Hi, we need our own quadcopter for the survey and delivery crews. They work out of an estate car, fly a small box to a site, release it by remote control in a low hover, and look around on the way with a steadied camera that sees ahead and straight down. We'd build about 60 a year.

The box is our standard one, 140 × 130 × 130 mm and up to 2.5 kg. It must go in while the aircraft stands on the ground, with no hands near anything that closes. Use the battery we stock: 22.2 V, 22 Ah, 200 × 90 × 65 mm, 2.6 kg. Crews must be able to swap it without tools and without fiddling with a loose power plug. One charge should give 0.31 h at an average of 1.2 kW. I want 52 N of full thrust from each rotor. Aim for 9 kg with battery but without the parcel gear, and 11.5 kg at take-off with everything aboard. It should take a 3 g landing. With the rotors turning it has to stay inside a 1.5 m square, and for transport it must go into a 700 × 550 × 650 mm space with nothing taken off. It will see dust and spray. Somebody standing beside it must be able to cut the rotors.

On money: keep parts and assembly under €7,000 each, and all tooling under €5,000. At 60 a year we'd never earn back more than that. How you make things and where you buy them is up to you.

## Design

## Loads from the brief

At 11.5 kg each rotor lifts 11.5 × 9.81 / 4 = 28 N in a hover. Four times 52 N is 208 N, or 1.84 times the weight. A 3 g landing puts 85 N on each foot. A 2.5 kg box puts 25 N on each half of its floor at 2 g in flight, and 37 N in that landing. The flight needs 1.2 kW × 0.31 h = 372 Wh, and the pack holds 22.2 × 22 = 488 Wh.

## Choices that set the layout

| Question | Chosen | Alternative, and why it loses |
|---|---|---|
| Rotor size | 22 inch | At 16 inch the same thrust takes roughly 22/16 = 1.38 times the power: 512 Wh, more than the pack holds |
| Folding | Arms swing down | Sideways, each arm reaches 409 mm from its hinge, but the hinges on one flank are only 246 mm apart, so the arms collide |
| Release | Two floor doors | One leaf across the 152 mm between hinges, left open at landing, would strike the ground 126 mm below |
| Loading | Lid in one flank | From below there are only 114 mm under the doors, and the box is 130 mm high |
| Frame plates | Aluminium, 2 and 2.5 mm | Carbon sheet would save an estimated 0.3 kg, but the cost aim decides against it |

Two plates 34 mm apart clamp the arm hinges. Eight posts carry them above a deck, which holds the legs, battery tray, camera and cargo bay. The shell carries no flight load.

## An arm that folds but cannot drop

Thrust acts 367 mm from the hinge: 52 × 0.367 = 19.1 N·m. It presses the arm's shoulder onto a milled stop, so the lock doesn't carry it. The lock is a sprung 5 mm cross bar over the arm's tails. It only stops the arm from falling.

Unlocked, the arm weighs down with an estimated 2.8 N·m. Disc springs squeeze two fibre washers with 1,300 N at a mean radius of 5.55 mm. With friction of 0.27 they hold 2 × 0.27 × 1,300 × 0.00555 = 3.9 N·m, so the arm stays where it is left while they are dry. Wet, they still need 0.27 × 2.8/3.9 = 0.19, which is to be tested.

The arm is a 28 × 25 mm carbon tube. Where it leaves the socket it sees 52 × 317 = 16,500 N·mm, or 21 MPa. The legs' 16 × 13 mm tube would bend six times as much here.

## Motor, bearings and blades

Hover torque is about 1.5 × 28/52 = 0.8 N·m, and the motor gives 1.2 N·m lasting. Full thrust takes 1.5 N·m at 5,100 rpm, within the 1.8 N·m peak but only for bursts. At 280 rpm/V that is 44 A, and the speed controller is rated for 60 A. The drive is direct, with no reducer.

The upper 698 bearing locates the rotor and the lower one slides. A 25 N wave washer pushes the same way as thrust, so the load on the upper bearing doesn't reverse: about 75 N at full thrust.

Each blade pulls with an estimated 950 N. It turns on an 8 mm steel sleeve clamped between hub and strap, so the bolt is tight while the blade stays free to fold.

## Getting the box in and out

The flank opening is 135 × 134 mm clear. The box slides over a sill onto the shut doors, between fins 143 mm apart.

At 1 g half the load asks 12.3 N × 38 mm = 0.47 N·m at each door hinge. The linkage never raises that at the servo, which gives 0.7 N·m lasting and 2 N·m at stall. When shut, crank and link are 3° past their dead centre and rest on a stop, so the box cannot turn the servo back.

## Power, leads and the stop

Each pack is strapped into a sled of its own, with its plug screwed on. Pushing the sled home mates a 250 A connector, and lifting its handle frees the latch. The hatch has thumb screws and shuts only on a sled that is home.

Two power leads and one signal lead run inside each arm, with slack for folding. Leads to the deck pass one rubber-lined riser. A latching button at the tail opens the transistors that feed all four arms; the flight board stays on.

To press that button a hand must go in between the rear rotors, so a hand-held radio stop opens the same transistors. Its own 868 MHz receiver is bolted to the nose of the top plate, under the canopy. It acts only on the sender's coded signal, so a lost signal leaves the rotors turning. Once tripped, it keeps them off until the sled is drawn. Whoever stands beside the aircraft carries the sender, whose button is recessed against a chance press. Crews try it at the start of each day.

## A camera that floats in the nose

Three direct-drive motors steady the camera inside a clear cup, hung on four gel mounts and 2.3 mm clear of the chin. Pitch and roll need an estimated 0.001 N·m or less and have 0.004. Yaw has 0.02 and lifts no weight.

## Materials and processes for 60 aircraft

| Pieces | Material | Process, and what it asks |
|---|---|---|
| Shell, chin, bay, doors, sled | PA12 | Powder printed: no tools; 2 mm walls, ways out for powder |
| Plates, deck, tray | 6061-T6 | Laser cut flat, with windows to save weight |
| Hinge blocks, arm sockets, propeller hubs | 7075-T6 | Milled; the hinge's holes reamed in line |
| Motor pods, leg sockets | 6061-T6 | Milled; the lower pod half is finned for the controller |
| Shafts, hinge pins, lock bars | Stainless 420 | Turned, hardened, ground |
| Feet | EPDM | Pressed in a two-part mould |
| Camera cup | Clear resin | Printed, polished, lacquered |
| Tubes, blades, bearings, wound stators, servos, radio | – | Bought |

## Building and mending it

Deck, legs, camera and lower shell come first. Each arm is wired on the bench while its pod is open. The arms plug into the power board before the top plate closes the frame. Then follow the bay, doors, bands and canopy, and the propellers and battery last. A leg comes out after two pinch screws, reached through holes in the flank.

## Check against the brief

| Target | Verdict |
|---|---|
| Box size and loading | Met on size: 135 × 134 mm opening, hands outside, doors already shut. The box has only 3 mm to spare between the fins and drops 20 mm behind the sill, so loading is to be tested |
| 2.5 kg, release in hover | Servo torque met; doors to be tested at 25 N a leaf in flight and 37 N in a landing with the box aboard |
| Stock battery, quick swap | Met only if every spare pack has its own sled, since the plug is screwed to it; then no tools or loose plug. The pocket is 206 × 96 mm before its foam pads |
| 0.31 h at 1.2 kW | Missed in a loaded hover, though 372 Wh is only 76% of the pack. A hover at 11.5 kg draws an estimated 80 A, or 1.8 kW, which empties it in 16.5 minutes, not 18.6; at 12.8 kg it is about 94 A and 14 minutes. The mean power of a whole delivery flight is to be measured before release: if it is over 1.2 kW, the aircraft must become lighter, or the buyer be asked for a shorter flight |
| 52 N a rotor | To be tested; bursts only. Four motors draw 176 A through a 175 A slow fuse. If it blows or a motor burns out, the aircraft falls, so the flight board is still to be set to end each burst after 3 s, and then to allow no more than the lasting 1.2 N·m, or 52 × 1.2/1.5 = 42 N a rotor, for 30 s. A burst heats the windings (1.5/1.2)² = 1.56 times as much as the estimated 75 W that they bear lastingly: the 42 W more warm some 60 g of copper by 5 K in 3 s. Release waits for a test that the fuse and hot windings bear such bursts, and that a nearly empty pack still gives them: the speed alone takes 5,100/280 = 18.2 V, before any drop in windings and leads |
| 9 kg and 11.5 kg | Missed: estimated 9.5 kg, and 12.8 kg with 0.8 kg of parcel gear and a full box. Thrust is then 1.66 times weight in a burst, and 4 × 42 / 126 = 1.33 times lasting. Carbon plates would save only 0.3 kg, so the buyer is asked: may 9.5 kg stand, and 12.8 kg too, or is the box to be limited to 11.5 − 9.5 − 0.8 = 1.2 kg, to be settled by weighing the first aircraft? |
| 3 g landing | To be tested. Leg tube 85 N × 201 mm, 75 MPa; 84 MPa at 12.8 kg |
| 1.5 m square | Met: 1,315 mm |
| Transport space | Met: about 610 × 430 × 568 mm |
| Camera view | Met ahead, to 20° down, and straight down, there only about 20° forward and sideways and 10° aft, where the bay's fairing stands in the way. The opaque keel blinds it over most of the range between |
| Rotor stop | To be tested. The button alone would miss safe reach: it cuts all four rotors, but a hand must go in between the rear ones, whose tips pass about 200 mm apart. The radio stop is rated for 100 m, and the blade tips reach only 534 + 279 = 813 mm from the middle, so it is pressed well clear of them. Release waits until it is shown that neither interference nor flying out of its range trips it. Stopping time to be tested |
| Dust and spray | To be tested. Bearings are to be ordered sealed and boards lacquered, but the shell's seams are open, so it has no rain rating |
| €7,000 and €5,000 tooling | Not costed: parts, assembly and tooling are to be priced before release. Aluminium plates and printed shells serve it; the foot's mould is the only moulding tool |

## Not yet in the model below

- Weight: release waits for the buyer's answer.
- Flight time: release waits for the measured mean power of a delivery flight.

design.py (build123d, millimetres) builds the pieces and their assembly, and ends with product, the parts list, where each made piece names the folder of its shop programs. Its other words: bodies: what moves as one, the first standing still; joins: how the copies of a body hold; joints: a tree, each at 0 in the pose drawn; stops: copies that meet at the end of a range; loops: pins that close a linkage; springs: their two ends; cables: drawn only; order: each copy with the way it comes from, and how far; show: about six seconds of the product at work; yearly: how many are made in a year; spec: the ratings, loads, sizes and flows of such a product; drives: what moves each axis; tools: tool points with their payload; balances: it walks, flies, swims or balances. Part 1 of 4:

FILE: design.py
"""Industrial delivery quadcopter: four folding arms in an X, nose gimbal, cargo bay with two doors. The nose points to -y."""
import math
from functools import cache

from build123d import *


# Centre frame
ARM_ANGLES = (225, 315, 45, 135)  # front left, front right, rear right, rear left, seen from ahead
PLATE_T, DECK_T, TRAY_T = 2, 2.5, 2
DECK_TOP, BOTTOM_Z, FRAME_GAP = 306, 415, 34
DECK_Z, BOTTOM_TOP = DECK_TOP - DECK_T, BOTTOM_Z + PLATE_T
TOP_Z = BOTTOM_TOP + FRAME_GAP
TOP_TOP = TOP_Z + PLATE_T
EAR_R = 160  # the plates' ears end here
TOP_EDGE = [(60, 70), (44, 112), (28, 138)]  # waist, shoulder and nose of a quarter
BOTTOM_EDGE = [(76, 60), (64, 110), (64, 148), (24, 166)]
DECK_EDGE = [(90, 114), (80, 140), (50, 164), (10, 176)]
POST_D, POST_AT = 8, [(68, 30), (59, 141)]
POST_L, POST_THREAD, STANDOFF_THREAD = BOTTOM_Z - DECK_TOP, (4, 10), (3, 8)  # threads: size and depth
STANDOFF_D, STANDOFF_AT = 6, [(54, 28), (36, 106)]
TOP_OPENINGS = [(0, -92, 40, 34), (0, 35, 72, 32), (0, 76, 34, 40), (0, 116, 44, 16), (-46, 0, 12, 24), (46, 0, 12, 24)]  # x, y, width, length; the second lies over the power board's sockets
BOTTOM_OPENINGS = [(0, -74, 50, 56), (0, 0, 50, 52), (0, 62, 50, 36), (0, 118, 50, 40)]
DECK_OPENINGS = [(0, 10, 84, 64), (0, 94, 56, 64), (-63, 0, 22, 36), (63, 0, 22, 36), (0, -101, 36, 20), *[(x, y, 18, 22) for x in (-36, 36) for y in (-146, 146)]]
RISER_AT, DECK_WAY = (38, -128), (20, -78)  # cable ways from the frame down to the deck, and from there into the bay
RISER_GROMMET, DECK_WAY_D = (25, 19, 31), 16  # the grommet's hole, bore and flange; the hole for a snap bush
PITCH = {1.6: 0.35, 2: 0.4, 2.5: 0.45, 3: 0.5, 4: 0.7}  # ISO metric coarse
CLEAR = {1.6: 1.8, 2: 2.4, 2.2: 2.5, 2.5: 2.9, 3: 3.4, 4: 4.5}
PILOT = {2.2: 1.7, 2.9: 2.3}  # for screws that cut their own thread
CLINCH = {3: (4.2, 6.3, 1.5), 4: (5.4, 7.9, 2)}  # self-clinching nuts: hole in the sheet, body and height
FIT = 0.3  # play between printed pieces

# Shell
WALL, SEAM = 2, 0.4
BOW = [(0, 1), (0.08, 0.995), (0.26, 0.972), (0.44, 0.945), (0.55, 0.918), (0.66, 0.875), (0.84, 0.79), (0.955, 0.715), (0.997, 0.62), (1, 0.48), (1, 0.26), (1, 0)]
OVAL = [(0, 1), (0.14, 0.99), (0.4, 0.925), (0.64, 0.81), (0.84, 0.63), (0.96, 0.36), (1, 0)]
LENS = [(0, 1), (0.18, 0.975), (0.42, 0.85), (0.66, 0.63), (0.86, 0.36), (0.97, 0.14), (1, 0)]
HULL = [(306, 94, 181), (331, 100, 187), (356, 101, 188), (381, 99, 186), (406, 95, 182), (431, 88, 175), (456, 77, 163), (481, 64, 143), (506, 46, 112)]  # z, half width, half length
DOME = [(473, 63, 138), (488, 61.5, 134), (503, 59.5, 128), (518, 56.5, 119), (533, 52, 106), (548, 47, 89), (563, 35, 62)]
LID = [(564, 34.2, 60), (566, 31.8, 55.8), (568, 28, 50)]
BAND_Z, CANOPY_Z, LID_Z = 415, 455, 563
CAP_R, CAP_W, CAP_BLEND, UPPER_CAP, LOWER_CAP = 162, 41, 4, (453.5, 464), (402, 414.6)  # covers over the plates' ears
BAND_SCREW, CANOPY_SCREW, SIDE_SCREW_Y = (75, 421), (66, 462), 36  # x and z on the bow
RIM_SEAT, RIM_PAD, RIM_TAB = 2.4, 4.4, 9.6  # depths of a rim screw's head, of its pad and of the tab behind
SHELL_SCREWS = [(x, y) for x in (-84, 84) for y in (-78, 0, 78)]
NOSE_Y, FLANK_SCREW_Y, FLANK_SCREW_Z = -126, -119, (326, 388)  # the nose cover's seam and screws, round the flanks
HATCH_W, HATCH_Z, HATCH_SCREW = 130, (327, 410), (58, 370)  # battery hatch in the tail
HATCH_SEAT, HATCH_TAB = 173, (154, 163)
INSERT_D, INSERT_L, KEY_HOLE = 4, 5, 4.5  # heat-set insert M3; way for a 2.5 mm hexagon key
THUMB_HEAD, THUMB_WAIST, THUMB_THREAD = (12, 2.5, 7.5), 2.2, 4  # the captive screws of hatch and loading lid: disc, its thickness, height with the collar
THUMB_L = HATCH_SEAT - HATCH_TAB[1]
VENT_W, VENT_H, VENT_PITCH = 30, 3, 8
LID_SCREW_Y, LID_OPENING, SHELF_Z = 46, (25.5, 34), 546
UPSTAND, HOOD_WALL = (1.2, 1.8), 1.5  # they keep rain from the lid's opening and from the sensors' windows

# Arm hinge, about its pivot
PIVOT_R, PIVOT_Z, DIHEDRAL, FOLD = 174, 426, 5, 90
BLOCK_W, FORK_W, BLOCK_BACK, BLOCK_STEP, NOSE_TOP = 38, 28, -59, -14, 21
BLOCK_LOW, BLOCK_HIGH = BOTTOM_TOP - PIVOT_Z, TOP_Z - PIVOT_Z
WEB, CHANNEL_W, CHANNEL_TOP = (-40, -25), 20, 6  # the web guides the lock spring nearly to the drawn-back bar
BLOCK_SCREWS = [(x, y) for x in (-54, -35) for y in (-14.5, 14.5)]
COVER_T, COVER_SCREWS = 1.5, [(-4, -16.5), (-4, 16.5)]
BLOCK_THREAD, COVER_THREAD, NOSE_THREAD, LEG_THREAD = (3, 8), (2.5, 4.2), (3, 8), (3, 7)
PIN_D, BUSH_D, BUSH_L, BUSH_PROUD = 6, 8, 6, 0.6  # wrapped steel bush 6 x 8 x 6; its end centres the friction washer
BUSH_WALL, BUSH_LEAD = (BUSH_D - PIN_D) / 2, 0.6  # its 20 degree lead-in
FRICTION_WASHER = (14, 8.2, 1)  # fibre, between each ear and its cheek: the two hold 3.9 N m, and the level arm weighs down with 2.8
DISC, DISCS, DISC_SET = (12.5, 6.2, 0.7, 1), 2, 0.22  # DIN 2093 A 12.5: outside, bore, sheet and free height; nested, and pressed so far, they give 1,300 N
DISC_STACK, DISC_SIDES = DISC[3] + (DISCS - 1) * DISC[2], (-1, 1, 1, -1)  # they lie on each hinge's aft cheek
PIN_L = BLOCK_W + DISC_STACK - 0.5  # the screw on the springs stays off the pin's end, and sets the friction
LOCK_X, LOCK_Z, LOCK_D, LOCK_TRAVEL, LOCK_WAIST = -16.5, 10.5, 5, 5, 3.6
LOCK_PLAY, LOCK_LAND = 0.05, (-2.2, 7)  # the bar slides over level lands on the tails, as far as its slot's end
LOCK_SLOT_X, LOCK_SLOT_L = LOCK_X - LOCK_TRAVEL / 2, LOCK_TRAVEL + LOCK_D
PIN_PLAY, PIN_THREAD, LOCK_THREAD, WAIST_L, LOCK_COLLAR = 0.02, (4, 8), (3, 7), 5.4, 1.8
RECESS_DEPTH, KNOB_D, KNOB_H, KNOB_BORE, KNOB_EDGE = 1.5, 8, 4, 3.2, 0.6
SPRING_D, SPRING_WIRE, SPRING_SEAT, SPRING_FREE, SPRING_COILS = 5, 0.5, -37, 26, 11
SPRING_FITTED, SPRING_BORE = LOCK_X - LOCK_WAIST / 2 - SPRING_SEAT, SPRING_D + 0.5
SHOULDER, COLLAR_T, COLLAR_W, SOCKET_END = 8, 3.5, 36, 50
OCTAGON, FACET, TUBE_UP, TUBE_SEAT = 34, 8, 6.5, 13
TAIL_IN, TAIL_OUT, CABLE_BORE = 8, FORK_W / 2 - FRICTION_WASHER[2], 15
DRAIN_D, ROOT_DRAIN_Z, POD_DRAIN_X = 3, TUBE_UP - 11.5, -38  # water leaves the tube at its root, and the pod ahead of the tube
SOCKET_GROOVES, GROOVE_W, SIDE_SCREW_X, SIDE_THREAD = (15, 37), 3, 26, 3
LUG_X, LUG_W, LUG_LOW, PINCH_X, PINCH_Z = 34, 13, -16.5, (39, 46), -13.3
LUG = [(LUG_X - 8, TUBE_UP - OCTAGON / 2), (LUG_X, LUG_LOW), (SOCKET_END, LUG_LOW), (SOCKET_END, TUBE_UP - OCTAGON / 2)]
GROOVE_FLOOR = [(20, 4.6), (8.6, 16), (-8.6, 16), (-20, 4.6)]  # 1 under the three upper facets
TUBE_D, TUBE_BORE = 28, 25
SOCKET_BORE, TUBE_HOLE = TUBE_D + 0.15, 3.2  # a tube that is 0.1 over size still slides home, and meets its screws
SLIT_W, SAW_D = 1.5, 50
SLIT_AT = (25, TUBE_UP - TUBE_D / 2 + 3 - SAW_D / 2)  # where the saw's centre stops: the seat is slit as far as its shoulder

# Motor pod, about the rotor axis at the height of the tube's axis
MOTOR_X = 367
POD_R, POD_NOSE, NOSE_W, POD_TAIL, POD_NECK, TAIL_W = 35, 42, 36, -84, -42, 38
POD_TOP, POD_BOTTOM, POD_CHAMFER, FLANGE_TOP, CLAMP_GAP = 14, -15.5, 4, 5, 0.5
CLAMP_SCREWS, CLAMP_LUG, CLAMP_LUG_LOW = [(x, y) for x in (-80, -72.5) for y in (-20.6, 20.6)], (-68, 47), -9
LUG_FLUTE, LUG_FLUTES = 4, [(-76.25, -24), (-76.25, 24)]  # they part each lug into two bosses
NOSE_SCREWS, NOSE_SEAT, DOG_X = [(28.5, -9), (28.5, 9)], -6, -62
CAVITY_R, CAVITY_TOP, CAVITY_FLOOR, THROAT_W = 26, 9, -9, 20
TOP_WALL, TOP_HOLLOW_X, TOP_CORNER = 3, 25, 6  # the pod top has no fins, so it is hollowed to a thin wall as far as the nose screws
FIN_SLOT, FIN_PITCH, FIN_FIRST, FIN_COUNT, FIN_ROOT, FIN_FLOOR, SPINE = 3, 4.5, 26.5, 22, -4, -13, 6
NECK_END, NECK_RIBS, RIB_GROOVE, NOSE_BEVEL = -34, (-39.5, -36.5), 1.5, (9, 4)
NOSE_HEAD_D, LAMP_WAY = 6, 7
LENS_X, LENS_LOW, LAMP_BOARD = 33, -10.5, (28, 8.5, 1)
LENS_FLOOR = 1.5  # under the lamp's room
LENS_ROOM, LENS_FLUTE, LENS_FLUTES = (5, 31, -LENS_LOW - LENS_FLOOR), 1.4, [(POD_NOSE, y) for y in (-7, 0, 7)]
ESC, ESC_TABS, PHASE_LANES = (40, 30, 11), (13, 17), (-3.3, 0, 3.3)
ESC_SCREWS = [(-11, 0), (11, 0)]
PHASE_X, PHASE_SLOT = -23, (6, 12)  # closed round the leads with silicone
HUB_FOOT, HUB_FLANGE_D, HUB_D, HUB_TOP, HUB_SCREW_R = 13, 38, 26, 36, 15.5
BEARING_BORE, BEARING_D, BEARING_W, BEARING_Z = 8, 19, 6, (13.5, 29)  # bearing 698 with C3 play
SHAFT_D, FLOAT_D, INNER_SPACER = BEARING_BORE - 0.01, BEARING_D + 0.02, (10.5, 8.1)  # both inner rings and the lower outer ring slide on by hand
TIGHT_D, SPACER_T = BEARING_D - 0.018, 2  # the upper seat, N7, still grips when it is 60 K warm; a spacer lies between that bearing and its circlip
CLIP_T, CLIP_BACK, CLIP_LUG, CLIP_HOLE, CLIP_GAP, CLIP_GROOVE = 1, 2.2, 4.1, 2, 5, (20, 1.1)  # circlip DIN 472 19 x 1
CREEP_RING, CREEP_GROOVE_D = (19, 1), 20.7  # an O-ring keeps the sliding outer ring from creeping round
WAVE_WASHER = (18.6, 15.3, 0.25, 1)  # outside, bore, sheet and working height; it is 1.9 high when free, and gives 25 N
WAVE_Z, SHAFT_WAY = BEARING_Z[0] - WAVE_WASHER[3], 15  # it lies in the pod top and lifts the lower bearing, so that preload and thrust add
LEAD_IN, SPACER_D, HUB_SEAT_D = 0.4, BEARING_D - 0.1, HUB_FLANGE_D + 0.06
LIP_D = 16.5  # shoulders touch the outer rings only
STATOR_D, STATOR_Z, STATOR_SLOTS, POLES = 56, (21, 35), 24, 28
BELL_D, BELL_BORE, BELL_Z, BELL_EDGE, MAGNET_T = 64, 61, (15, 37.5), 0.3, 2
CAP_D, CAP_TOP, CAP_SPIGOT, CAP_GROOVES, CAP_GROOVE = 63, 44.5, 35.5, (38.4, 40.4, 42.4), (1.1, 0.6)
CAP_VENTS, CAP_SAW_D, CAP_SAW_R = 12, 16, 35  # vents are sawn into each groove, with posts between them
CAP_ROOF, CAP_RECESS_R, CAP_BOSS_R, CAP_WINDOWS = 41.5, 28, 14, 6
CAP_SPIGOT_D, CAP_BORE = BELL_BORE - 0.05, SHAFT_D - 0.03  # the ring is bonded on, the shaft pressed in
SHAFT_HEAD, SHAFT_END, SHAFT_THREAD, END_WASHER = (12, 2), BEARING_Z[0] + 0.3, (4, 8), (11, 1.5, 4.3)  # the end screw clamps both inner rings
RELIEF_D, RELIEF_L, RELIEF_FLAT, RELIEF_R = 7.4, 3, 1.8, 0.8  # run-out for the grinding wheel under the head

# Propeller, 22 x 6.6 inch
PROP_PITCH, BLADE_PIVOT = 168, 18
ROOT_R, ROOT_T, ROOT_L, WASHER_T, SLEEVE_D, PIVOT_HOLE = 8.5, 6, 13, 0.5, 8, 3.1
SLEEVE_SUNK, SLEEVE_SEAT_D, BLADE_PLAY = 1, SLEEVE_D + 0.03, 0.1
SLEEVE_L = SLEEVE_SUNK + ROOT_T + 2 * WASHER_T + BLADE_PLAY  # the bolt clamps hub, sleeve and strap metal to metal
O_RING, O_RING_GROOVE, O_RING_UP = (6.5, 1), 1.3, SLEEVE_SUNK + WASHER_T + ROOT_T / 2  # it gives the blade its folding friction
PROP_HUB_TOP, PROP_BOLT_SEAT, STRAP_T, STRAP_WAIST = 52.5, 47.8, 3, 12
BLADE_NUT = (5.5, 3, 2.9, 1.6)  # full-height lock nut ISO 7040 M3: flats, thread, and the heights of hexagon and collar
HUB_HOLE, BOLT_HEAD_D, HUB_PILOT = 3.2, 6, (SHAFT_HEAD[0] + 0.06, SHAFT_HEAD[1] + 0.3)
DROOP_FROM, DROOP = 130, 9  # the tips curve down
CAMBER, CAMBER_RUN = 0.045, 40  # share of the chord, reached so far out from the root
STOP_DECK, STOP_CORNER = (16.4, 25, 2.5), 3
PROP_SCREWS = [(x, y) for x in (-4.5, 4.5) for y in (-9, 9)]
BLADE = [(11, 16, 5.4, 8), (21, 21, 5.2, 9), (35, 35, 4.8, 12), (52, 46, 4.4, 15), (76, 50, 4, 17), (106, 49, 3.6, 17), (140, 46, 3, 16), (175, 40, 2.5, 14), (210, 32, 2, 11), (238, 24, 1.6, 7), (254, 16, 1.3, 2), (261.3, 8, 1.1, -2)]  # station, chord, thickness, leading edge
HUB_ANGLES = (-52, 232, 153, 2)
BLADE_FOLDS = ((52, -42), (-56, 55), (0, -81), (0, 90))
SPIN = (1, -1, 1, -1)  # anticlockwise from above is 1

# Legs
LEG_TOP, FOOT_AT = (60.5, 108, DECK_TOP), (148, 289, 14.5)
LEG_D, LEG_BORE, LEG_IN, FOOT_R, FOOT_L = 16, 13, 22, 14.5, 22
FOOT_FLUTES, FLUTE_R, FLUTE_LEAN = 6, 6, 14
LEG_HEADING = math.degrees(math.atan2(FOOT_AT[1] - LEG_TOP[1], FOOT_AT[0] - LEG_TOP[0]))
LEG_REACH = math.dist(LEG_TOP, FOOT_AT)
LEG_LEAN = math.degrees(math.acos((LEG_TOP[2] - FOOT_AT[2]) / LEG_REACH))
LEG_SOCKET_W, LEG_SOCKET_H, LEG_WAY = 22, 24, 12  # the tube stands on a shoulder round the way
LEG_SOCKET = [(-26, 0), (20, 0), (20, 8), (1, LEG_SOCKET_H), (-37, LEG_SOCKET_H), (-37, 16)]
LEG_SCREWS, TRAY_SCREW, TRAY_THREAD = [(-21, -8), (-21, 8), (16.5, 6.5)], (-28, 6), (4, 8)  # only the outer jaw is screwed to the deck
LEG_BOLTS = [(11.5, 6), (11.5, 15)]  # pinch screws: off the leg's axis, and up it
LEG_HANDS = (-1, 1, -1, 1)  # the side of each socket that faces the flank

# Battery
BATTERY = (90, 200, 65)
TRAY_Z, TRAY, TRAY_TONGUE = DECK_TOP + LEG_SOCKET_H, (122, 220), (70, 144)  # the tongue's width and end
SLED_Z, SLED, SLED_FLOOR = TRAY_Z + TRAY_T, (100, 210, 16), 3
SLED_FLANGE, SLED_OPENINGS = (53.5, 4, 6.5), [(0, -81, 74, 26), (0, 0, 74, 62), (0, 81, 74, 26)]  # the flange's reach, underside and top
PAD = (72, 13, 4)  # foam on each wall, squeezed by a quarter: the sled takes packs from 88 x 198 to 93 x 203
RAIL_L, RAIL_X, RAIL_H, RAIL_LEAD, RAIL_SCREWS = 140, (51, 60), 10, 1.5, [(57, y) for y in (-60, 0, 60)]
LATCH_W, BARB, BARB_H = 28, (130, 135, 137), 1.5  # the barb's ramp, land and square back
HANDLE_Y, HANDLE, HANDLE_RIM = 157, (64, 30), 6
BATTERY_Z = SLED_Z + SLED_FLOOR
STRAP_Y, STRAP_W, WEBBING_T = 50, 20, 1.5  # the straps are closed round pack and sled on the bench
MAIN_PLUG, MAIN_NOSE, MAIN_SOCKET_L, MAIN_Z = (36, 18, 18), (31, 13, 15), 24, 390  # the battery's connector: width, height and length of the plug and of its nose; it mates along the sled's travel
MAIN_PINS, MAIN_EAR_X, MAIN_EAR_T, MAIN_RIM, MAIN_LEAD_IN = (18, 8), 23, 3, 3, 1.5  # the contacts' pitch and their holes in the board
BRIDGE, BRIDGE_POST, CHEEK_END = (12, 10), 10, -40  # the bar across the sled's nose that carries the plug: depth and height
MAIN_PLUG_Y = WALL - SLED[1] / 2 - BRIDGE[0]
MAIN_MOUTH_Y = MAIN_PLUG_Y - MAIN_PLUG[2] - 1
MAIN_SOCKET_Y = MAIN_MOUTH_Y - MAIN_SOCKET_L / 2

# Chin and gimbal
CHIN = [(267, 38, 156), (273, 49, 165), (279, 61, 174), (285, 70, 181), (291, 78, 184), (297, 85, 186), (DECK_Z, 87, 186)]
CHIN_BACK, CHIN_BEVEL = -96, 2
CHIN_SCREWS, CHIN_SEAT, CHIN_WELL = [(-73, -136), (73, -136), (-30, -102), (30, -102)], 298, 6.5  # driven from below
CAMERA_AT = (0, -140, 249)
KEEL_R, KEEL_KNEE, KEEL_TIP, KEEL_TIP_R, SILL = 39, -11, -35, 11, (-16, -6)  # heights from the camera's centre
CUP_R, CUP_WALL, CUP_KNEE, CUP_TIP, CUP_TIP_R = 30.5, 1.5, -13.5, -31, 9.5
CUP_FLANGE, CUP_LUG_R, CUP_LUGS, CUP_LUG = (21.5, 24.5), 35, 6, 6.4
SWAY, CHIN_LEDGE, SPIGOT_L = 2.3, 16.8, 1.3  # the gimbal floats clear of the chin, its screws' heads too; spigots centre cup and yaw motor
DAMPER, DAMPER_THREAD, DAMPER_R = (12, 10), 4, 22
HAT_TOP = DECK_Z - DAMPER[1] - CAMERA_AT[2]
YAW_MOTOR, MINI_MOTOR = (26, 13, 16), (14, 8, 9)  # diameter, length, screw pitch
ARM_T, YAW_ARM_Y, YOKE_Y, YOKE_X, ROLL_HEAD = 2, 24.5, 14.5, 21.5, 3
CAMERA = (27, 16, 22)
GYRO, GYRO_WAY = (12, 10, 2.5), 0.8  # the inertial sensor on the camera's back, and the groove for its lead
YAW_RANGE, ROLL_RANGE, PITCH_RANGE = [-45, 45], [-45, 45], [-25, 90]
LOOK_AHEAD = 20  # the camera sees through the window down to this pitch, and through the keel's tip at 90; between them it only travels

# Cargo bay
BAY = [(72, 124), (81, 127), (88, 139), (94, 158), (99.5, 203), (102, 235), (103, 268), (96, 282), (96, 293)]
BAY_HALF, BAY_BOLTS = 88, [(x, y) for x in (-58, 58) for y in (-58, 58)]
HANGER_LOW = 289
FAIRING = [(125, 67, 12), (146, 80, 30), (167, 87, 39), (188, 90, 42), (209, 91, 42), (230, 91.5, 42), (251, 92, 42), (272, 92, 42), (293, 92, 42)]
VEE, FAIRING_SCREWS = (194, 89, 40), [(91, 288), (87, 151)]  # tip height, half width at the top, tip radius
VEE_LIP, SHIELD, SHIELD_RISE = (2.5, 0.7), (36, 138, 44), (1, 1, 0.8, 0.4, 0.2, 0.2, 0.2)  # the lip's width and step; the raised middle's half width, foot and round, and how it fades upward
DOOR_AT, DOOR_OPEN, DOOR_SWING, DOOR_PIN_D = (76, 126), 27, 90, 3
DOOR_PIN_L, DOOR_BOSS_L = 2 * BAY_HALF - 1, 8  # each end of the pin lies 7 or more deep in its boss
DOOR_HALF, DOOR_LOW, DOOR_TOP, KNUCKLE_R = BAY_HALF - WALL - 0.5, -12, -2.5, 4
POWDER_WAYS = (-54, -26, 0, 26, 54)  # windows that let the powder out of the pin's bore
DOOR_RIBS, KEEPER_TO, KEEPER_T = (-72, -40, -13, 13, 40, 72), (80.5, 134.5), 1.5
DOOR_STRAP, DOOR_STRAP_T = [((-15, 0), (-3.5, 1.5)), ((-28, -11), (-6, -0.5))], 1.5  # the stepped strap at each leaf's front knuckle: its two spans, along and up
PIP_D, PIP_OFF = 2, 5.3  # it keeps the keeper from turning
SERVO_AT, SERVO_SEAT, SERVO_HOLES = (36, 188), -84, [(x, y) for x in (-34.85, 14.65) for y in (-5, 5)]  # standard servo
CRANK, LEVER_PIN, LEVER_T, LINK_T, CRANK_FACE = 24, (-29, 7), 3, 2, 19
PAST_CENTRE, HORN_W, CRANK_STOP = 3, 8, ((19, 28), 10, 17)  # the stop's span along the crank, its width and height
GUARD_X, GUARD_Y, GUARD_Z = (-65, 0, 65), -57, (142, 250)
LEAD_HOLE, LEAD_HOLE_D = (55, 214), 15  # it passes the servo's plug
GUIDE_X, GUIDE_Y, GUIDE_TOP = 71.5, (-20, 50), 240
LOAD_HALF, LOAD_Z, LOAD_LIP = 81, (140, 280), 3  # the loading lid in the right flank: a parcel of 140 x 130 x 130 goes in onto the shut doors
LOAD_SCREW, LOAD_WELL, LOAD_BOSS = (92.5, -61.5, 210), 28, 9  # its thumb screw lies flush in a well
LOAD_TONGUES, LOAD_TONGUE, LOAD_SWING = (178, 250), (16, 4), 5  # heights, width and reach of the tongues at its tail; it swings out so far to free them
LEAD_NOTCH, SERVO_PLUG, SERVO_PLUG_L, PLUG_FLANGE = (13.9, 4.6), (11, 7, 12), 8, 1.5
LEVER_SCREWS = [(-19, 0.5), (-40, 0.5)]
LINK_L = round(math.dist(SERVO_AT, (DOOR_AT[0] + LEVER_PIN[0], DOOR_AT[1] + LEVER_PIN[1])) + CRANK, 1)

# Avionics
BOARD_T, POWER_T = 1.6, 2  # the power board is thicker, for its heavy copper
POWER_Z, POWER_HALF, POWER_CORNER, POWER_NOSE, POWER_TAIL = BOTTOM_TOP + 8, 46, 27.5, -156, 93
SPACER_HOLES = [(-40, 0), (40, 0), (0, 88)]
POWER_HOLES = SPACER_HOLES + [(-MAIN_EAR_X, MAIN_SOCKET_Y), (MAIN_EAR_X, MAIN_SOCKET_Y)]  # the last two bolts clamp the battery socket's flange to the bottom plate
ARM_PLUG_R, ARM_PINS_R, ARM_PINS = 36, 34, (7.2, 2.7)  # pitch and hole of XT60
FLIGHT_BOARD, FLIGHT_Y, FLIGHT_HOLES = (64, 72), -20, [(x, y) for x in (-27, 27) for y in (-31, 31)]
CARRIER_Z, CARRIER_T, FLIGHT_GAP = TOP_TOP + DAMPER[1], 1.5, 4  # with its steel carrier the board weighs 80 g, and rides its mounts at 30 Hz, half the rotors' rate
FLIGHT_Z = CARRIER_Z + CARRIER_T + FLIGHT_GAP
RADIO, RADIO_Y, RADIO_HOLES = (62, 42, 18), 76, [(x, y) for x in (-25, 25) for y in (-15, 15)]
GNSS, GNSS_SCREW_Y = (50, 14), 15
RANGER, RANGER_EARS, RANGER_UP, RANGER_WINDOW = (26, 19, 11), 15.5, 16.5, (24, 12)
RANGER_AT = [(63, 0, 0), (-63, 0, 180), (0, 148, 90)]  # back face and heading
RANGER_DOWN_Y, RANGER_FEET = 150, [(4, -13), (4, 13)]
DRIVER, DRIVER_Y, DRIVER_SCREW_X = (36, 30, 9), -48, 22  # gimbal controller
STOP_RADIO, STOP_Y, STOP_SCREW_X = (30, 20, 8), -123, 19  # the radio stop's receiver, on the nose of the top plate
BUTTON_X, BUTTON_Z, BUTTON_PANEL = 38, 437, 4
BUTTON_D, BUTTON_THREAD, BUTTON_DEPTH, BUTTON_TAG = 16, 15, 26, 7
COIL_R, COIL_TURNS, COIL_Z = 20, 2, (504, 526)  # slack in the satellite receiver's lead
POWER_PORTS = {"flight": (0, 24.5), "gimbal": (-9, 35), "radio": (9, 35), "left servo": (-17, 44.5), "stop": (0, 44.5), "right servo": (17, 44.5), "arm 1": (-39, -13), "arm 2": (39, -13), "arm 3": (39, 13), "arm 4": (-39, 13), "stop radio": (-10, -99)}
LOOM = ["+5V", "+5V", "GND", "GND", "VOLTAGE", "CURRENT", "GIMBAL_TX", "GIMBAL_RX", "S1", "S2", "M1", "M2", "M3", "M4", "ARMED", "HOLD"]  # from the power board to the flight board
FLIGHT_PORTS = {"power": (0, -30), "gnss": (-11, 30), "radio": (11, 30), "right": (27, -14), "left": (-27, -14), "aft": (-27, 16), "down": (-27, 1)}

ON_TOP, BELOW = (Align.CENTER, Align.CENTER, Align.MIN), (Align.CENTER, Align.CENTER, Align.MAX)


def polar(r, degrees):
    return r * math.cos(math.radians(degrees)), r * math.sin(math.radians(degrees))


def turned(point, degrees):
    c, s = polar(1, degrees)
    return point[0] * c - point[1] * s, point[0] * s + point[1] * c


def four(points):
    """Each point in all four quarters."""
    return [(sx * x, sy * y) for x, y in points for sx, sy in ((-1, -1), (1, -1), (1, 1), (-1, 1))]


def both_sides(points):
    """A closed outline from its right half."""
    return [*points, *[(-x, y) for x, y in reversed(points) if x]]


def all_round(quarter):
    """A closed outline from one quarter that runs from the x axis to the y axis."""
    return both_sides([*[(x, -y) for x, y in reversed(quarter) if y], *quarter])


def facing(origin, normal, x_dir=None):
    return Location(Plane(origin, x_dir=x_dir, z_dir=normal))


def corners(sketch, *points):
    """The sketch's vertices nearest to the points."""
    return [min(sketch.vertices(), key=lambda v: math.dist((v.X, v.Y), p)) for p in points]


def block(x, y, z, mode=Mode.ADD):
    """A box between the given limits."""
    with Locations((sum(x) / 2, sum(y) / 2, sum(z) / 2)):
        Box(abs(x[1] - x[0]), abs(y[1] - y[0]), abs(z[1] - z[0]), mode=mode)


def bore(d, depth, mode=Mode.SUBTRACT):
    """A flat-bottomed hole down from each current location."""
    Cylinder(d / 2, depth, align=BELOW, mode=mode)


def tapped(d, depth):
    """A blind tapped hole, with its tapping drill three pitches deeper."""
    bore(d, depth)
    bore(d - PITCH[d], depth + 3 * PITCH[d])


def lead_in(d):
    """A chamfer at the mouth of a bore that goes down from each current location."""
    Cone(d / 2 - 0.1, d / 2 + LEAD_IN, LEAD_IN + 0.1, align=BELOW, mode=Mode.SUBTRACT)


def lathe(profile):
    """A solid of revolution about z from (radius, z) corners."""
    with BuildPart() as part:
        with BuildSketch(Plane.XZ):
            Polygon(*profile, align=None)
        revolve(axis=Axis.Z)
    return part.part


def ring(outer, inner, low, high, edge=0):
    r, s = outer / 2, inner / 2
    return lathe([(s, low), (r - edge, low), (r, low + edge), (r, high - edge), (r - edge, high), (s, high)] if edge else [(s, low), (r, low), (r, high), (s, high)])


# ---------------------------------------------------------------- shells

def plan(z, half, length, outline, halves=2):
    """A level section of four like quarters through the outline, which runs from the bow round to the beam."""
    steps = [0]
    for a, b in zip(outline, outline[1:]):
        steps.append(steps[-1] + math.hypot(a[0] - b[0], 1.8 * (a[1] - b[1])))
    quarter = Edge.make_spline([Vector(x * half, y * length, z) for x, y in outline], [Vector(half, 0, 0), Vector(0, -length / 1.8, 0)], parameters=steps, scale=False)
    other = quarter.mirror(Plane.YZ)
    front = [quarter.mirror(Plane.XZ), other.mirror(Plane.XZ)]
    return Wire([quarter, *front, other] if halves == 2 else [*front, Edge.make_line((-half, 0, z), (half, 0, z))])


def hull(rows, outline, wall=0, past=(0, 0), halves=2):
    """A smooth upright body through rows (z, half width, half length); with wall, the room inside it, whose ends move by past."""
    sections = []
    for k, (z, half, length) in enumerate(rows):
        a, b = rows[max(k - 1, 0)], rows[min(k + 1, len(rows) - 1)]
        slopes = [(b[i] - a[i]) / (b[0] - a[0]) for i in (1, 2)]
        shift = past[0] if k == 0 else past[1] if k == len(rows) - 1 else 0
        sections.append(plan(z + shift, *[size + shift * s - wall * math.hypot(1, s) for size, s in zip((half, length), slopes)], outline, halves))
    return Solid.make_loft(sections)


@cache
def body(wall=0):
    return hull(HULL, BOW, wall, (-1, -1) if wall else (0, 0))


@cache
def dome(wall=0):
    return hull(DOME, OVAL, wall, (-1, 1) if wall else (0, 0))


@cache
def on_skin(start, way):
    """The point and the normal where a line from inside leaves the hull."""
    hits = body().find_intersection_points(Axis(start, way))
    return max(hits, key=lambda hit: hit[0].dot(Vector(way)))


def rim_places(x, z):
    """Level screws square to the bow and the stern: z points out, y up."""
    point, normal = on_skin((x, 0, z), (0, 1, 0))
    return [facing((sx * point.X, sy * point.Y, z), (sx * normal.X, sy * normal.Y, 0), (-sy * normal.Y, sx * normal.X, 0)) for sx, sy in four([(1, 1)])]


def side_places():
    x = on_skin((0, SIDE_SCREW_Y, BAND_SCREW[1]), (1, 0, 0))[0].X
    return [facing((sx * x, sy * SIDE_SCREW_Y, BAND_SCREW[1]), (sx, 0, 0), (0, sx, 0)) for sx, sy in four([(1, 1)])]


def rim_pads(places, drop):
    """Pads inside one piece of a seam, which give a sunk screw its seat."""
    with BuildPart() as pads:
        with Locations(*places):
            block((-5, 5), (-drop, 5), (-RIM_PAD, 8))
        add(body(WALL / 2), mode=Mode.INTERSECT)
    return pads.part


def rim_tabs(places, drop):
    """Tabs that reach from the other piece behind those pads."""
    with BuildPart() as tabs:
        with Locations(*places):
            block((-4, 4), (-drop - SEAM - 2.5, 3), (-RIM_TAB, -RIM_PAD))
        add(body(WALL + SEAM), mode=Mode.INTERSECT)
        with Locations(*places):
            block((-4, 4), (-drop - SEAM - 2.5, -drop - SEAM), (-RIM_TAB, 12))
            bore(PILOT[2.2], RIM_TAB + 1)
        add(body(WALL / 2), mode=Mode.INTERSECT)
    return tabs.part


def rim_holes(places):
    with Locations(*places):
        bore(CLEAR[2.2], RIM_PAD + 0.2)
        with Locations((0, 0, 6)):
            bore(4.7, 6 + RIM_SEAT)


def ear_caps(low, high, wall=0):
    """The four covers over the plates' ears, or with wall the room in them."""
    with BuildPart() as cap:
        with BuildSketch(Plane.XY.offset(low)):
            with Locations((CAP_R / 2 + 20, 0)):
                RectangleRounded(CAP_R - 40 - 2 * wall, CAP_W - 2 * wall, 4.5 - wall)
        extrude(amount=high - low)
        if not wall:
            fillet(cap.edges().group_by(Axis.Z)[-1 if low > BAND_Z else 0], 3)
    return [cap.part.rotate(Axis.Z, angle) for angle in ARM_ANGLES]


def eared_body(face):
    """The hull with the covers blended into it, from their outer face to past the seam."""
    past_seam = (BAND_Z + CANOPY_Z) / 2
    with BuildPart() as shell:
        add(body())
        add(ear_caps(*sorted((face, past_seam))))
        fillet([edge for edge in shell.edges(Select.NEW) if abs(edge.center().Z - past_seam) > 1], CAP_BLEND)
    return shell.part


def make_canopy():
    screws, drop = rim_places(*CANOPY_SCREW), CANOPY_SCREW[1] - CANOPY_Z
    with BuildPart() as shelf:  # carries the satellite receiver
        block((-16, 16), (-100, 100), (SHELF_Z, SHELF_Z + 2.5))
        with BuildSketch(Plane.XY.offset(LID_Z)):  # the lid's seat
            Rectangle(100, 160)
            Ellipse(*LID_OPENING, mode=Mode.SUBTRACT)
        extrude(amount=-3)
        with Locations((0, -LID_SCREW_Y, LID_Z), (0, LID_SCREW_Y, LID_Z)):
            bore(7, LID_Z - SHELF_Z - 1, Mode.ADD)
        add(dome(WALL / 2), mode=Mode.INTERSECT)
    with BuildPart() as canopy:
        add(eared_body(UPPER_CAP[1]))
        split(bisect_by=Plane.XY.offset(CANOPY_Z))
        add(dome())
        add(ear_caps(*UPPER_CAP))
        add(body(WALL), mode=Mode.SUBTRACT)
        add(dome(WALL), mode=Mode.SUBTRACT)
        add(ear_caps(UPPER_CAP[0] - 1, UPPER_CAP[1] - WALL, WALL), mode=Mode.SUBTRACT)
        add(shelf.part)
        with BuildSketch(Plane.XY.offset(LID_Z)):
            Ellipse(*[size + UPSTAND[0] for size in LID_OPENING])
            Ellipse(*LID_OPENING, mode=Mode.SUBTRACT)
        extrude(amount=UPSTAND[1])
        add(rim_pads(screws, drop))
        rim_holes(screws)
        with Locations((0, -LID_SCREW_Y, LID_Z), (0, LID_SCREW_Y, LID_Z)):
            bore(PILOT[2.2], 8.5)
        with Locations((0, 0, SHELF_Z + 3)):
            with Locations((0, -GNSS_SCREW_Y), (0, GNSS_SCREW_Y)):
                bore(CLEAR[3], 4)
            bore(12, 4)
    return canopy.part


def make_lid():
    with BuildPart() as lid:
        add(hull(LID, OVAL))
        extrude(lid.faces().sort_by(Axis.Z)[0], amount=LID[0][0] - LID_Z)  # an upright rim, since a feather edge would not print
        add(hull([(LID_Z - 1, 29, 40), (LID[-1][0] - WALL, 26.5, 38)], OVAL), mode=Mode.SUBTRACT)
        with Locations((0, -LID_SCREW_Y, LID_Z + 6), (0, LID_SCREW_Y, LID_Z + 6)):
            bore(4.7, 3.5)
            bore(CLEAR[2.2], 7)
    return lid.part


@cache
def band_panels():
    """The middle band, which the four arms cut into panels."""
    with BuildPart() as band:
        add(body())
        block((-150, 150), (-200, 200), (BAND_Z, CANOPY_Z - SEAM), Mode.INTERSECT)
        add(body(WALL), mode=Mode.SUBTRACT)
        with Locations(*[Rot(0, 0, angle) for angle in ARM_ANGLES[:2]]):
            block((-200, 200), (-BLOCK_W / 2 - 0.5, BLOCK_W / 2 + 0.5), (BAND_Z - 1, CANOPY_Z), Mode.SUBTRACT)
            block((-200, 200), (-CAP_W / 2 - SEAM, CAP_W / 2 + SEAM), (UPPER_CAP[0] - SEAM, CANOPY_Z), Mode.SUBTRACT)
    return band.solids()


def ranger_window(which, wall=0):
    """The way out from a rangefinder's face, or with wall the hood round it."""
    x, y, heading = RANGER_AT[which]
    with BuildPart() as window:
        with BuildSketch(Plane((x, y, BOTTOM_TOP + RANGER_UP), x_dir=(*polar(1, heading + 90), 0), z_dir=(*polar(1, heading), 0)).offset(RANGER[2] + FIT)):
            SlotOverall(*[size + 2 * wall for size in RANGER_WINDOW])
        extrude(amount=40)
        if wall:
            add(body(WALL / 2), mode=Mode.INTERSECT)
    return window.part


def end_band(which):
    """Bow (0) or stern (1) panel."""
    pair = slice(2 * which, 2 * which + 2)
    screws = rim_places(*BAND_SCREW)[pair]
    with BuildPart() as band:
        add(band_panels().sort_by(Axis.Y)[-which])
        add(rim_pads(screws, BAND_SCREW[1] - BAND_Z))
        add(rim_tabs(rim_places(*CANOPY_SCREW)[pair], CANOPY_SCREW[1] - CANOPY_Z))
        rim_holes(screws)
    return band.part


def make_nose_band():
    return end_band(0)


def button_place():
    point, normal = on_skin((BUTTON_X, 0, BUTTON_Z), (0, 1, 0))
    return facing(point + normal * 0.5, normal)


def make_tail_band():
    with BuildPart() as band:
        add(end_band(1))
        add(ranger_window(2, HOOD_WALL))
        add(ranger_window(2), mode=Mode.SUBTRACT)
        with Locations(button_place()):
            bore(BUTTON_D + 7, BUTTON_PANEL, Mode.ADD)
            bore(BUTTON_D + 0.2, BUTTON_PANEL + 2)
    return band.part


def make_side_band():
    screws = side_places()[1:3]
    with BuildPart() as band:
        add(band_panels().sort_by(Axis.X)[-1])
        add(rim_pads(screws, BAND_SCREW[1] - BAND_Z))
        rim_holes(screws)
        add(ranger_window(0, HOOD_WALL))
        add(ranger_window(0), mode=Mode.SUBTRACT)
    return band.part


def hatch_cut(gap):
    with BuildPart() as cut:
        with BuildSketch(Plane.XZ.offset(-130)):
            with Locations((0, sum(HATCH_Z) / 2)):
                RectangleRounded(HATCH_W - 2 * gap, HATCH_Z[1] - HATCH_Z[0] - 2 * gap, 8 - gap)
        extrude(amount=-80)
    return cut.part


def hatch_places(y):
    return [facing((side * HATCH_SCREW[0], y, HATCH_SCREW[1]), (0, 1, 0), (1, 0, 0)) for side in (-1, 1)]


def flank_places():
    """Level screws just behind the nose cover: z points out, y aft."""
    return [facing((side * on_skin((0, FLANK_SCREW_Y, z), (1, 0, 0))[0].X, FLANK_SCREW_Y, z), (side, 0, 0), (0, 0, -side)) for side in (-1, 1) for z in FLANK_SCREW_Z]


def foot_flange(span):
    with BuildPart() as flange:
        block((-110, 110), span, (DECK_TOP, DECK_TOP + WALL))
        add(hull([(DECK_TOP - 1, 86, 172), (DECK_TOP + 4, 86, 172)], BOW), mode=Mode.SUBTRACT)
        add(body(WALL / 2), mode=Mode.INTERSECT)
        with BuildSketch(Plane.XY.offset(DECK_TOP)):  # clear of the chin's nuts
            with Locations(*[(x, y + 5) for x, y in CHIN_SCREWS[:2]]):
                SlotCenterToCenter(10, CLINCH[3][1] + 1.5, rotation=90)
        extrude(amount=WALL, mode=Mode.SUBTRACT)
    return flange.part


def make_nose_cover():
    """It draws off forward, and bares the gimbal's mounts and the front legs' sockets."""
    with BuildPart() as cover:
        add(body())
        split(bisect_by=Plane.XY.offset(BAND_Z - SEAM), keep=Keep.BOTTOM)
        split(bisect_by=Plane.XZ.offset(SEAM - NOSE_Y))
        add(body(WALL), mode=Mode.SUBTRACT)
        add(foot_flange((-200, NOSE_Y - SEAM)))
        add(rim_tabs(rim_places(*BAND_SCREW)[:2], BAND_SCREW[1] - BAND_Z))
        add(rim_tabs(flank_places(), FLANK_SCREW_Y - NOSE_Y))
    return cover.part


def make_lower_shell():
    with BuildPart() as fittings:  # screw bosses and hatch tabs
        with Locations(*[(x, y, DECK_TOP) for x, y in SHELL_SCREWS]):
            Cylinder(4.5, 8, align=ON_TOP)
        for side in (-1, 1):
            block((side * (HATCH_SCREW[0] - 5), side * 85), HATCH_TAB, (HATCH_SCREW[1] - 6, HATCH_SCREW[1] + 6))
        add(body(WALL / 2), mode=Mode.INTERSECT)
    with BuildPart() as shell:
        add(eared_body(LOWER_CAP[0]))
        split(bisect_by=Plane.XY.offset(BAND_Z - SEAM), keep=Keep.BOTTOM)
        split(bisect_by=Plane.XZ.offset(-NOSE_Y), keep=Keep.BOTTOM)
        add(ear_caps(*LOWER_CAP))
        add(body(WALL), mode=Mode.SUBTRACT)
        add(ear_caps(LOWER_CAP[0] + WALL, LOWER_CAP[1] + 1, WALL), mode=Mode.SUBTRACT)
        add(foot_flange((NOSE_Y, 200)))
        add(fittings.part)
        add(hatch_cut(0) - body(WALL + SEAM), mode=Mode.SUBTRACT)
        add(rim_tabs(rim_places(*BAND_SCREW)[2:] + side_places(), BAND_SCREW[1] - BAND_Z))
        add(rim_pads(flank_places(), FLANK_SCREW_Y - NOSE_Y))
        rim_holes(flank_places())
        with Locations(*[facing((x, y, DECK_TOP), (0, 0, -1)) for x, y in SHELL_SCREWS], *hatch_places(HATCH_TAB[1])):
            bore(INSERT_D, INSERT_L + 1.5)
        with Locations(*[place for k in range(4) for place in pinch_places(k)]):  # a leg is changed from outside
            Cylinder(KEY_HOLE / 2, 45, align=ON_TOP, mode=Mode.SUBTRACT)
    return shell.part


def make_hatch():
    with BuildPart() as backstop:  # it stands behind the sled's handle: the hatch shuts only on a pack that is plugged home
        block((-LATCH_W / 2, LATCH_W / 2), (HANDLE_Y + HANDLE[1] / 2 + 1, 200), (SLED_Z - 1, SLED_Z + 2 * SLED_FLOOR))
        add(body(WALL / 2), mode=Mode.INTERSECT)
    with BuildPart() as hatch:
        add(body())
        add(body(WALL), mode=Mode.SUBTRACT)
        add(backstop.part)
        with Locations(*hatch_places(HATCH_SEAT)):
            bore(11, THUMB_L, Mode.ADD)
            Cylinder(THUMB_HEAD[0] / 2 + 1, 10, align=ON_TOP, mode=Mode.SUBTRACT)
            bore(INSERT_D, THUMB_L)  # the screw's waist runs free in an insert, which keeps its thread captive behind it
        add(hatch_cut(SEAM), mode=Mode.INTERSECT)
        with BuildSketch(Plane.XZ.offset(-150)):
            with Locations((0, HATCH_SCREW[1])):
                with GridLocations(VENT_W + 10, VENT_PITCH, 2, 6):
                    SlotOverall(VENT_W, VENT_H)
        extrude(amount=-50, mode=Mode.SUBTRACT)
    return hatch.part


def leg_places():
    """At each leg's top: x along the deck toward the foot, z up."""
    return [Pos(sx * LEG_TOP[0], sy * LEG_TOP[1], DECK_TOP) * Rot(0, 0, math.degrees(math.atan2(sy * polar(1, LEG_HEADING)[1], sx * polar(1, LEG_HEADING)[0]))) for sx, sy in four([(1, 1)])]


LEG_AXIS = Rot(0, -LEG_LEAN, 0)  # z runs up the leg


def leg_bolt_places(hand=1):
    return [LEG_AXIS * facing((off, hand * LEG_SOCKET_W / 2, up), (0, hand, 0)) for off, up in LEG_BOLTS]


def pinch_places(k):
    return [leg_places()[k] * place for place in leg_bolt_places(LEG_HANDS[k])]

def make_chin():
    top, half, length = CHIN[-1]
    cone = turned((SWAY, 0), -25)  # the keel's inside follows the cup's cone
    with BuildPart() as room:
        add(hull([*CHIN[:-1], (top, half - CHIN_BEVEL, length - CHIN_BEVEL)], BOW, WALL, (WALL, 1)))
        split(bisect_by=Plane.XZ.offset(WALL - CHIN_BACK))
        with Locations(*[(x, y, DECK_Z + 2) for x, y in CHIN_SCREWS]):
            bore(CHIN_WELL + 2 * WALL, 40)
    with BuildPart() as bevel:
        block((-100, 100), (-200, 0), (top - CHIN_BEVEL - 1, top + 1))
        add(hull([(top - CHIN_BEVEL - 2, half + 1.5, length + 2), (top + 2, half - CHIN_BEVEL - 2, length - CHIN_BEVEL - 2)], BOW), mode=Mode.SUBTRACT)
    with BuildPart() as keel:
        add(lathe([(0, KEEL_TIP), (KEEL_TIP_R, KEEL_TIP), (KEEL_R, KEEL_KNEE), (KEEL_R, CUP_FLANGE[0] - 1), (0, CUP_FLANGE[0] - 1)]))
        with BuildSketch(Plane.YZ):  # the window, over a sill that rises toward the cheeks
            Polygon((-KEEL_R - 2, SILL[0] - 1), (-8, SILL[1]), (-8, 30), (-KEEL_R - 2, 30), align=None)
        extrude(amount=50, both=True, mode=Mode.SUBTRACT)
    with BuildPart() as chin:
        add(hull(CHIN, BOW))
        split(bisect_by=Plane.XZ.offset(-CHIN_BACK))
        add(bevel.part, mode=Mode.SUBTRACT)
        add(room.part, mode=Mode.SUBTRACT)
        with Locations(CAMERA_AT):
            add(keel.part)
            add(lathe([(0, KEEL_TIP - 1), (KEEL_TIP_R - 2, KEEL_TIP - 1), (KEEL_TIP_R - 2, CUP_TIP - SWAY), (CUP_TIP_R - cone[1], CUP_TIP - SWAY), (CUP_R + SWAY, CUP_KNEE + cone[1]), (CUP_R + SWAY, 40), (0, 40)]), mode=Mode.SUBTRACT)
        with BuildSketch(Plane((*CAMERA_AT[:2], CAMERA_AT[2] + CHIN_LEDGE))):
            Circle(KEEL_R + 0.5)
            with Locations((0, -8)):
                Rectangle(3 * KEEL_R, 3 * KEEL_R, align=(Align.CENTER, Align.MIN), mode=Mode.SUBTRACT)
            add(cup_flange(SWAY))
        extrude(amount=40, mode=Mode.SUBTRACT)
        with Locations(*[place * LEG_AXIS for place in leg_places()[:2]]):
            bore(LEG_D + 1.5, 80)
        with Locations(*[(x, y, DECK_Z) for x, y in CHIN_SCREWS]):
            bore(CLEAR[3], DECK_Z - CHIN_SEAT)
            with Locations((0, 0, CHIN_SEAT - DECK_Z)):
                bore(CHIN_WELL, 40)
    return chin.part


def cup_flange(grow=0):
    with BuildSketch() as flange:
        Circle(CUP_LUG_R + grow)
        with PolarLocations(CUP_LUG_R, CUP_LUGS):
            Circle(CUP_LUG / 2 + grow)
    return flange.sketch


def make_camera_cup():
    with BuildPart() as cup:
        add(lathe([(0, CUP_TIP), (CUP_TIP_R, CUP_TIP), (CUP_R, CUP_KNEE), (CUP_R, CUP_FLANGE[1]), (0, CUP_FLANGE[1])]))
        extrude(Plane.XY.offset(CUP_FLANGE[0]) * cup_flange(), amount=CUP_FLANGE[1] - CUP_FLANGE[0])
        add(lathe([(0, CUP_TIP + CUP_WALL), (CUP_TIP_R - 0.5, CUP_TIP + CUP_WALL), (CUP_R - CUP_WALL, CUP_KNEE + 0.7), (CUP_R - CUP_WALL, 30), (0, 30)]), mode=Mode.SUBTRACT)
        with Locations((0, 0, CUP_FLANGE[1])):
            bore(2 * CUP_R + FIT, SPIGOT_L + 0.2)  # takes the hat's spigot
            with PolarLocations(CUP_LUG_R, CUP_LUGS):
                bore(CLEAR[2.2], 4)
    return cup.part


# ---------------------------------------------------------------- cargo bay

def bay_section(wall=0):
    with BuildSketch(Plane.XZ) as section:
        Polygon(*both_sides(BAY), align=None)
        fillet(corners(section, *both_sides(BAY[2:6])), 30)
        if wall:
            offset(amount=-wall)
    return section.sketch


def servo_places():
    """Left and right servo: z along the output, x up."""
    return [facing((side * SERVO_AT[0], SERVO_SEAT, SERVO_AT[1]), (0, 1, 0), (0, 0, 1)) for side in (-1, 1)]


def end_places(points, out=0):
    """Points (x, z) on both sides of both end walls of the bay, facing out."""
    return [facing((sx * x, sy * (BAY_HALF + out), z), (0, sy, 0), (1, 0, 0)) for sy in (-1, 1) for x, z in points for sx in (-1, 1)]


def keeper_places():
    """At each keeper's screw: x toward the door's pin, z out."""
    return [facing((sx * KEEPER_TO[0], sy * BAY_HALF, KEEPER_TO[1]), (0, sy, 0), (sx * (DOOR_AT[0] - KEEPER_TO[0]), 0, DOOR_AT[1] - KEEPER_TO[1])) for sy in (-1, 1) for sx in (-1, 1)]


def bay_core(depth):
    """All that lies deeper than that under the bay's skin, between its end walls."""
    with BuildPart() as core:
        extrude(bay_section(depth), amount=BAY_HALF - WALL, both=True)
    return core.part


def load_cut(gap):
    with BuildPart() as cut:
        with BuildSketch(Plane.YZ.offset(GUIDE_X - 1)):
            with Locations((0, sum(LOAD_Z) / 2)):
                RectangleRounded(2 * (LOAD_HALF - gap), LOAD_Z[1] - LOAD_Z[0] - 2 * gap, 8 - gap)
        extrude(amount=40)
    return cut.part


def load_screw_place(depth=0):
    return facing(LOAD_SCREW, (1, 0, 0), (0, 1, 0)) * Pos(0, 0, -depth)


BAY_SILL, LOAD_FRAME = DOOR_AT[1] + KNUCKLE_R + 1, 2 * WALL + FIT


def bay_guides():
    """Fins hold the parcel over the opening."""
    with BuildPart() as guides:
        for side in (-1, 1):
            for y in GUIDE_Y:
                block((side * GUIDE_X, side * 110), (y - WALL / 2, y + WALL / 2), (BAY_SILL, GUIDE_TOP))
        add(bay_core(WALL / 2), mode=Mode.INTERSECT)
    return guides.part


def make_bay():
    top, inner = BAY[-1][1], BAY_HALF - WALL
    with BuildPart() as frame:  # a lip round the loading lid's opening, over a stiff sill
        block((GUIDE_X, 110), (-inner, inner), (LOAD_Z[0] - WALL, LOAD_Z[1] + LOAD_LIP))
        add(bay_core(LOAD_FRAME), mode=Mode.SUBTRACT)
        block((GUIDE_X, 110), (-inner, inner), (LOAD_Z[0] - WALL, LOAD_Z[0]))
        add(bay_core(WALL / 2), mode=Mode.INTERSECT)
    with BuildPart() as bay:
        extrude(bay_section(), amount=BAY_HALF, both=True)
        add(bay_core(WALL), mode=Mode.SUBTRACT)
        block((-100, 100), (-inner, inner), (120, BAY_SILL), Mode.SUBTRACT)
        add(bay_guides())
        add(frame.part)
        add(load_cut(LOAD_LIP), mode=Mode.SUBTRACT)
        add(load_cut(0) - bay_core(WALL + FIT), mode=Mode.SUBTRACT)
        with BuildSketch(Plane.XY.offset(top)):
            RectangleRounded(96, 2 * inner - 6, 12)
        extrude(amount=-WALL, mode=Mode.SUBTRACT)
        for y in (-BAY_BOLTS[-1][1], BAY_BOLTS[-1][1]):  # beams under the hangers
            block((-95, 95), (y + math.copysign(5, y), y + math.copysign(7, y)), (top - 12, top))
        with Locations(*[(x, y, DECK_Z) for x, y in BAY_BOLTS]):
            bore(14, DECK_Z - HANGER_LOW, Mode.ADD)
            bore(CLEAR[4], 20)
        with Locations(*keeper_places()):
            block((0, KEEPER_L), (-3, 3), (-DOOR_BOSS_L, 0))  # a web ties each boss to the side wall
            bore(7, DOOR_BOSS_L, Mode.ADD)
            with Locations((PIP_OFF, 0)):
                Cylinder(PIP_D / 2, KEEPER_T, align=ON_TOP)
        with Locations(*end_places([DOOR_AT])):
            bore(2 * KNUCKLE_R + 1, WALL, Mode.ADD)
            bore(2 * KNUCKLE_R, DOOR_BOSS_L, Mode.ADD)
            bore(DOOR_PIN_D + FIT, DOOR_BOSS_L)
        with Locations(*end_places(FAIRING_SCREWS)):
            bore(6, 6, Mode.ADD)
            bore(PILOT[2.2], 6)
        with Locations(*keeper_places()):
            bore(PILOT[2.2], DOOR_BOSS_L)
        with BuildSketch(Plane.XZ.offset(-BAY_HALF)):  # behind the tail fairing: reach for the servos' screws
            with Locations((0, SERVO_AT[1] - 7)):
                RectangleRounded(96, 68, 6)
        extrude(amount=WALL, mode=Mode.SUBTRACT)
        with Locations(*servo_places()):
            block((-39, 19), (-13, 13), (-8, 0))
            block((-30.6, 10.4), (-10.3, 10.3), (-10, 1), Mode.SUBTRACT)
            block((0, LEAD_NOTCH[0]), (-LEAD_NOTCH[1] / 2, LEAD_NOTCH[1] / 2), (-10, 1), Mode.SUBTRACT)  # passes the servo's lead
            with Locations(*SERVO_HOLES):
                bore(PILOT[2.9], 10)
        along, width, height = CRANK_STOP
        for side in (-1, 1):  # the cargo's weight holds each crank on this stop, just past centre
            with Locations(in_bay(side, SERVO_SEAT, SERVO_AT, CRANK_SHUT)):
                block(along, (side * HORN_W / 2, side * (HORN_W / 2 + width)), (-WALL - 1, height))
        for x in GUARD_X:  # fins keep the parcel off the linkage
            block((x - WALL / 2, x + WALL / 2), (-inner, GUARD_Y), GUARD_Z)
        with Locations(load_screw_place(THUMB_L)):  # a webbed boss on the outer fin takes the lid's screw
            reach = LOAD_SCREW[0] - THUMB_L - GUARD_X[-1]
            bore(LOAD_BOSS, reach, Mode.ADD)
            block((-inner - LOAD_SCREW[1], 0), (-WALL / 2, WALL / 2), (-reach, 0))
            bore(INSERT_D, INSERT_L + 1.5)
        with Locations(*end_places([LEAD_HOLE])[:2]):
            bore(LEAD_HOLE_D, WALL)
    return bay.part


def make_loading_lid():
    """It lies flush on the bay's lip, and carries that side's fins. Two tongues hook behind the lip at its tail, and a captive thumb screw holds its nose."""
    (width, reach), edge = LOAD_TONGUE, LOAD_HALF - LOAD_LIP
    with BuildPart() as fittings:
        for z in LOAD_TONGUES:
            block((GUIDE_X, 110), (edge - 2 * reach, edge + reach), (z - width / 2, z + width / 2))
        add(bay_core(LOAD_FRAME + FIT + WALL), mode=Mode.SUBTRACT)
        add(bay_core(0) - bay_core(LOAD_FRAME + FIT) - load_cut(LOAD_LIP + SEAM), mode=Mode.SUBTRACT)
        with Locations(load_screw_place(WALL)):
            Cylinder(LOAD_WELL / 2 + WALL, 20, align=ON_TOP)
        add(bay_core(WALL / 2), mode=Mode.INTERSECT)
    with BuildPart() as lid:
        add(bay_core(0) - bay_core(WALL))
        add(load_cut(SEAM), mode=Mode.INTERSECT)
        add(bay_guides() & load_cut(LOAD_LIP + SEAM))
        add(fittings.part)
        with Locations(load_screw_place()):
            bore(LOAD_BOSS, THUMB_L, Mode.ADD)
            Cylinder(LOAD_WELL / 2, 20, align=ON_TOP, mode=Mode.SUBTRACT)
            bore(INSERT_D, THUMB_L)
    return lid.part


def make_fairing():
    tip, half, radius = VEE
    top = BAY[-1][1]
    (upper_x, upper_z), (lower_x, lower_z) = FAIRING_SCREWS
    with BuildSketch(Plane.XZ.offset(-1)) as vee:
        Polygon((0, tip), (half, top - 3), (half + 5, top + 5), (-half - 5, top + 5), (-half, top - 3), align=None)
        fillet(corners(vee, (0, tip)), radius)
    with BuildPart() as lip:
        extrude(vee.sketch.moved(Pos(0, 0, -VEE_LIP[0])), amount=60)
        block((-half + 8, half - 8), (-60, 0), (tip - 10, top), Mode.INTERSECT)
        add(hull(FAIRING, LENS, VEE_LIP[1], (0, 1), halves=1), mode=Mode.SUBTRACT)
    with BuildPart() as shield:
        with BuildSketch(Plane.XZ.offset(1)):
            with Locations((0, SHIELD[1] + SHIELD[2])):
                Ellipse(SHIELD[0], SHIELD[2])
                Rectangle(2 * SHIELD[0], 60, align=(Align.CENTER, Align.MIN))
        extrude(amount=60)
        add(hull([(z, width, length + rise) for (z, width, length), rise in zip(FAIRING, SHIELD_RISE)], LENS, halves=1), mode=Mode.INTERSECT)
    with BuildPart() as fairing:
        add(hull(FAIRING, LENS, halves=1))
        add(shield.part)
        add(hull(FAIRING, LENS, WALL, (WALL, 1), halves=1).moved(Pos(0, 0.2, 0)), mode=Mode.SUBTRACT)
        add(lip.part, mode=Mode.SUBTRACT)
        extrude(vee.sketch, amount=60, mode=Mode.SUBTRACT)
        block((-upper_x - 5, upper_x + 5), (-60, 0), (upper_z - 3, top + 1), Mode.SUBTRACT)  # the horns end under the upper screws' heads, and leave no skin beside them
        with Locations((0, -5, FAIRING[0][0] + WALL + 1)):
            bore(DRAIN_D + 1, WALL + 1)
        with BuildSketch(Plane.XZ):  # screw lugs
            with Locations((-upper_x, upper_z - 7), (upper_x, upper_z - 7)):
                SlotCenterToCenter(14, 9, rotation=90)
            with Locations((4 - lower_x, lower_z), (lower_x - 4, lower_z)):
                SlotCenterToCenter(8, 9)
        extrude(amount=WALL)
        with Locations(*[facing((side * x, -WALL, z), (0, -1, 0)) for x, z in FAIRING_SCREWS for side in (-1, 1)]):
            bore(CLEAR[2.2], WALL)
            Cylinder(2.6, 30, align=ON_TOP, mode=Mode.SUBTRACT)  # room for the driver
    return fairing.part


LEVER_Y = SERVO_SEAT + CRANK_FACE  # the face of crank and lever on which the link runs


def door_section(wall=0):
    reach = DOOR_AT[0] - 0.5
    with BuildSketch(Plane.XZ) as section:
        Polygon((-reach + wall, DOOR_LOW + wall), (-12, DOOR_LOW + wall), (2 - 2 * wall, DOOR_TOP - 0.5), (2 - 2 * wall, DOOR_TOP + wall), (-reach + wall, DOOR_TOP + wall), align=None)
        fillet(corners(section, (-12, DOOR_LOW)), 18 - wall)
    return section.sketch


KNUCKLE_HALF = BAY_HALF - DOOR_BOSS_L - 0.5
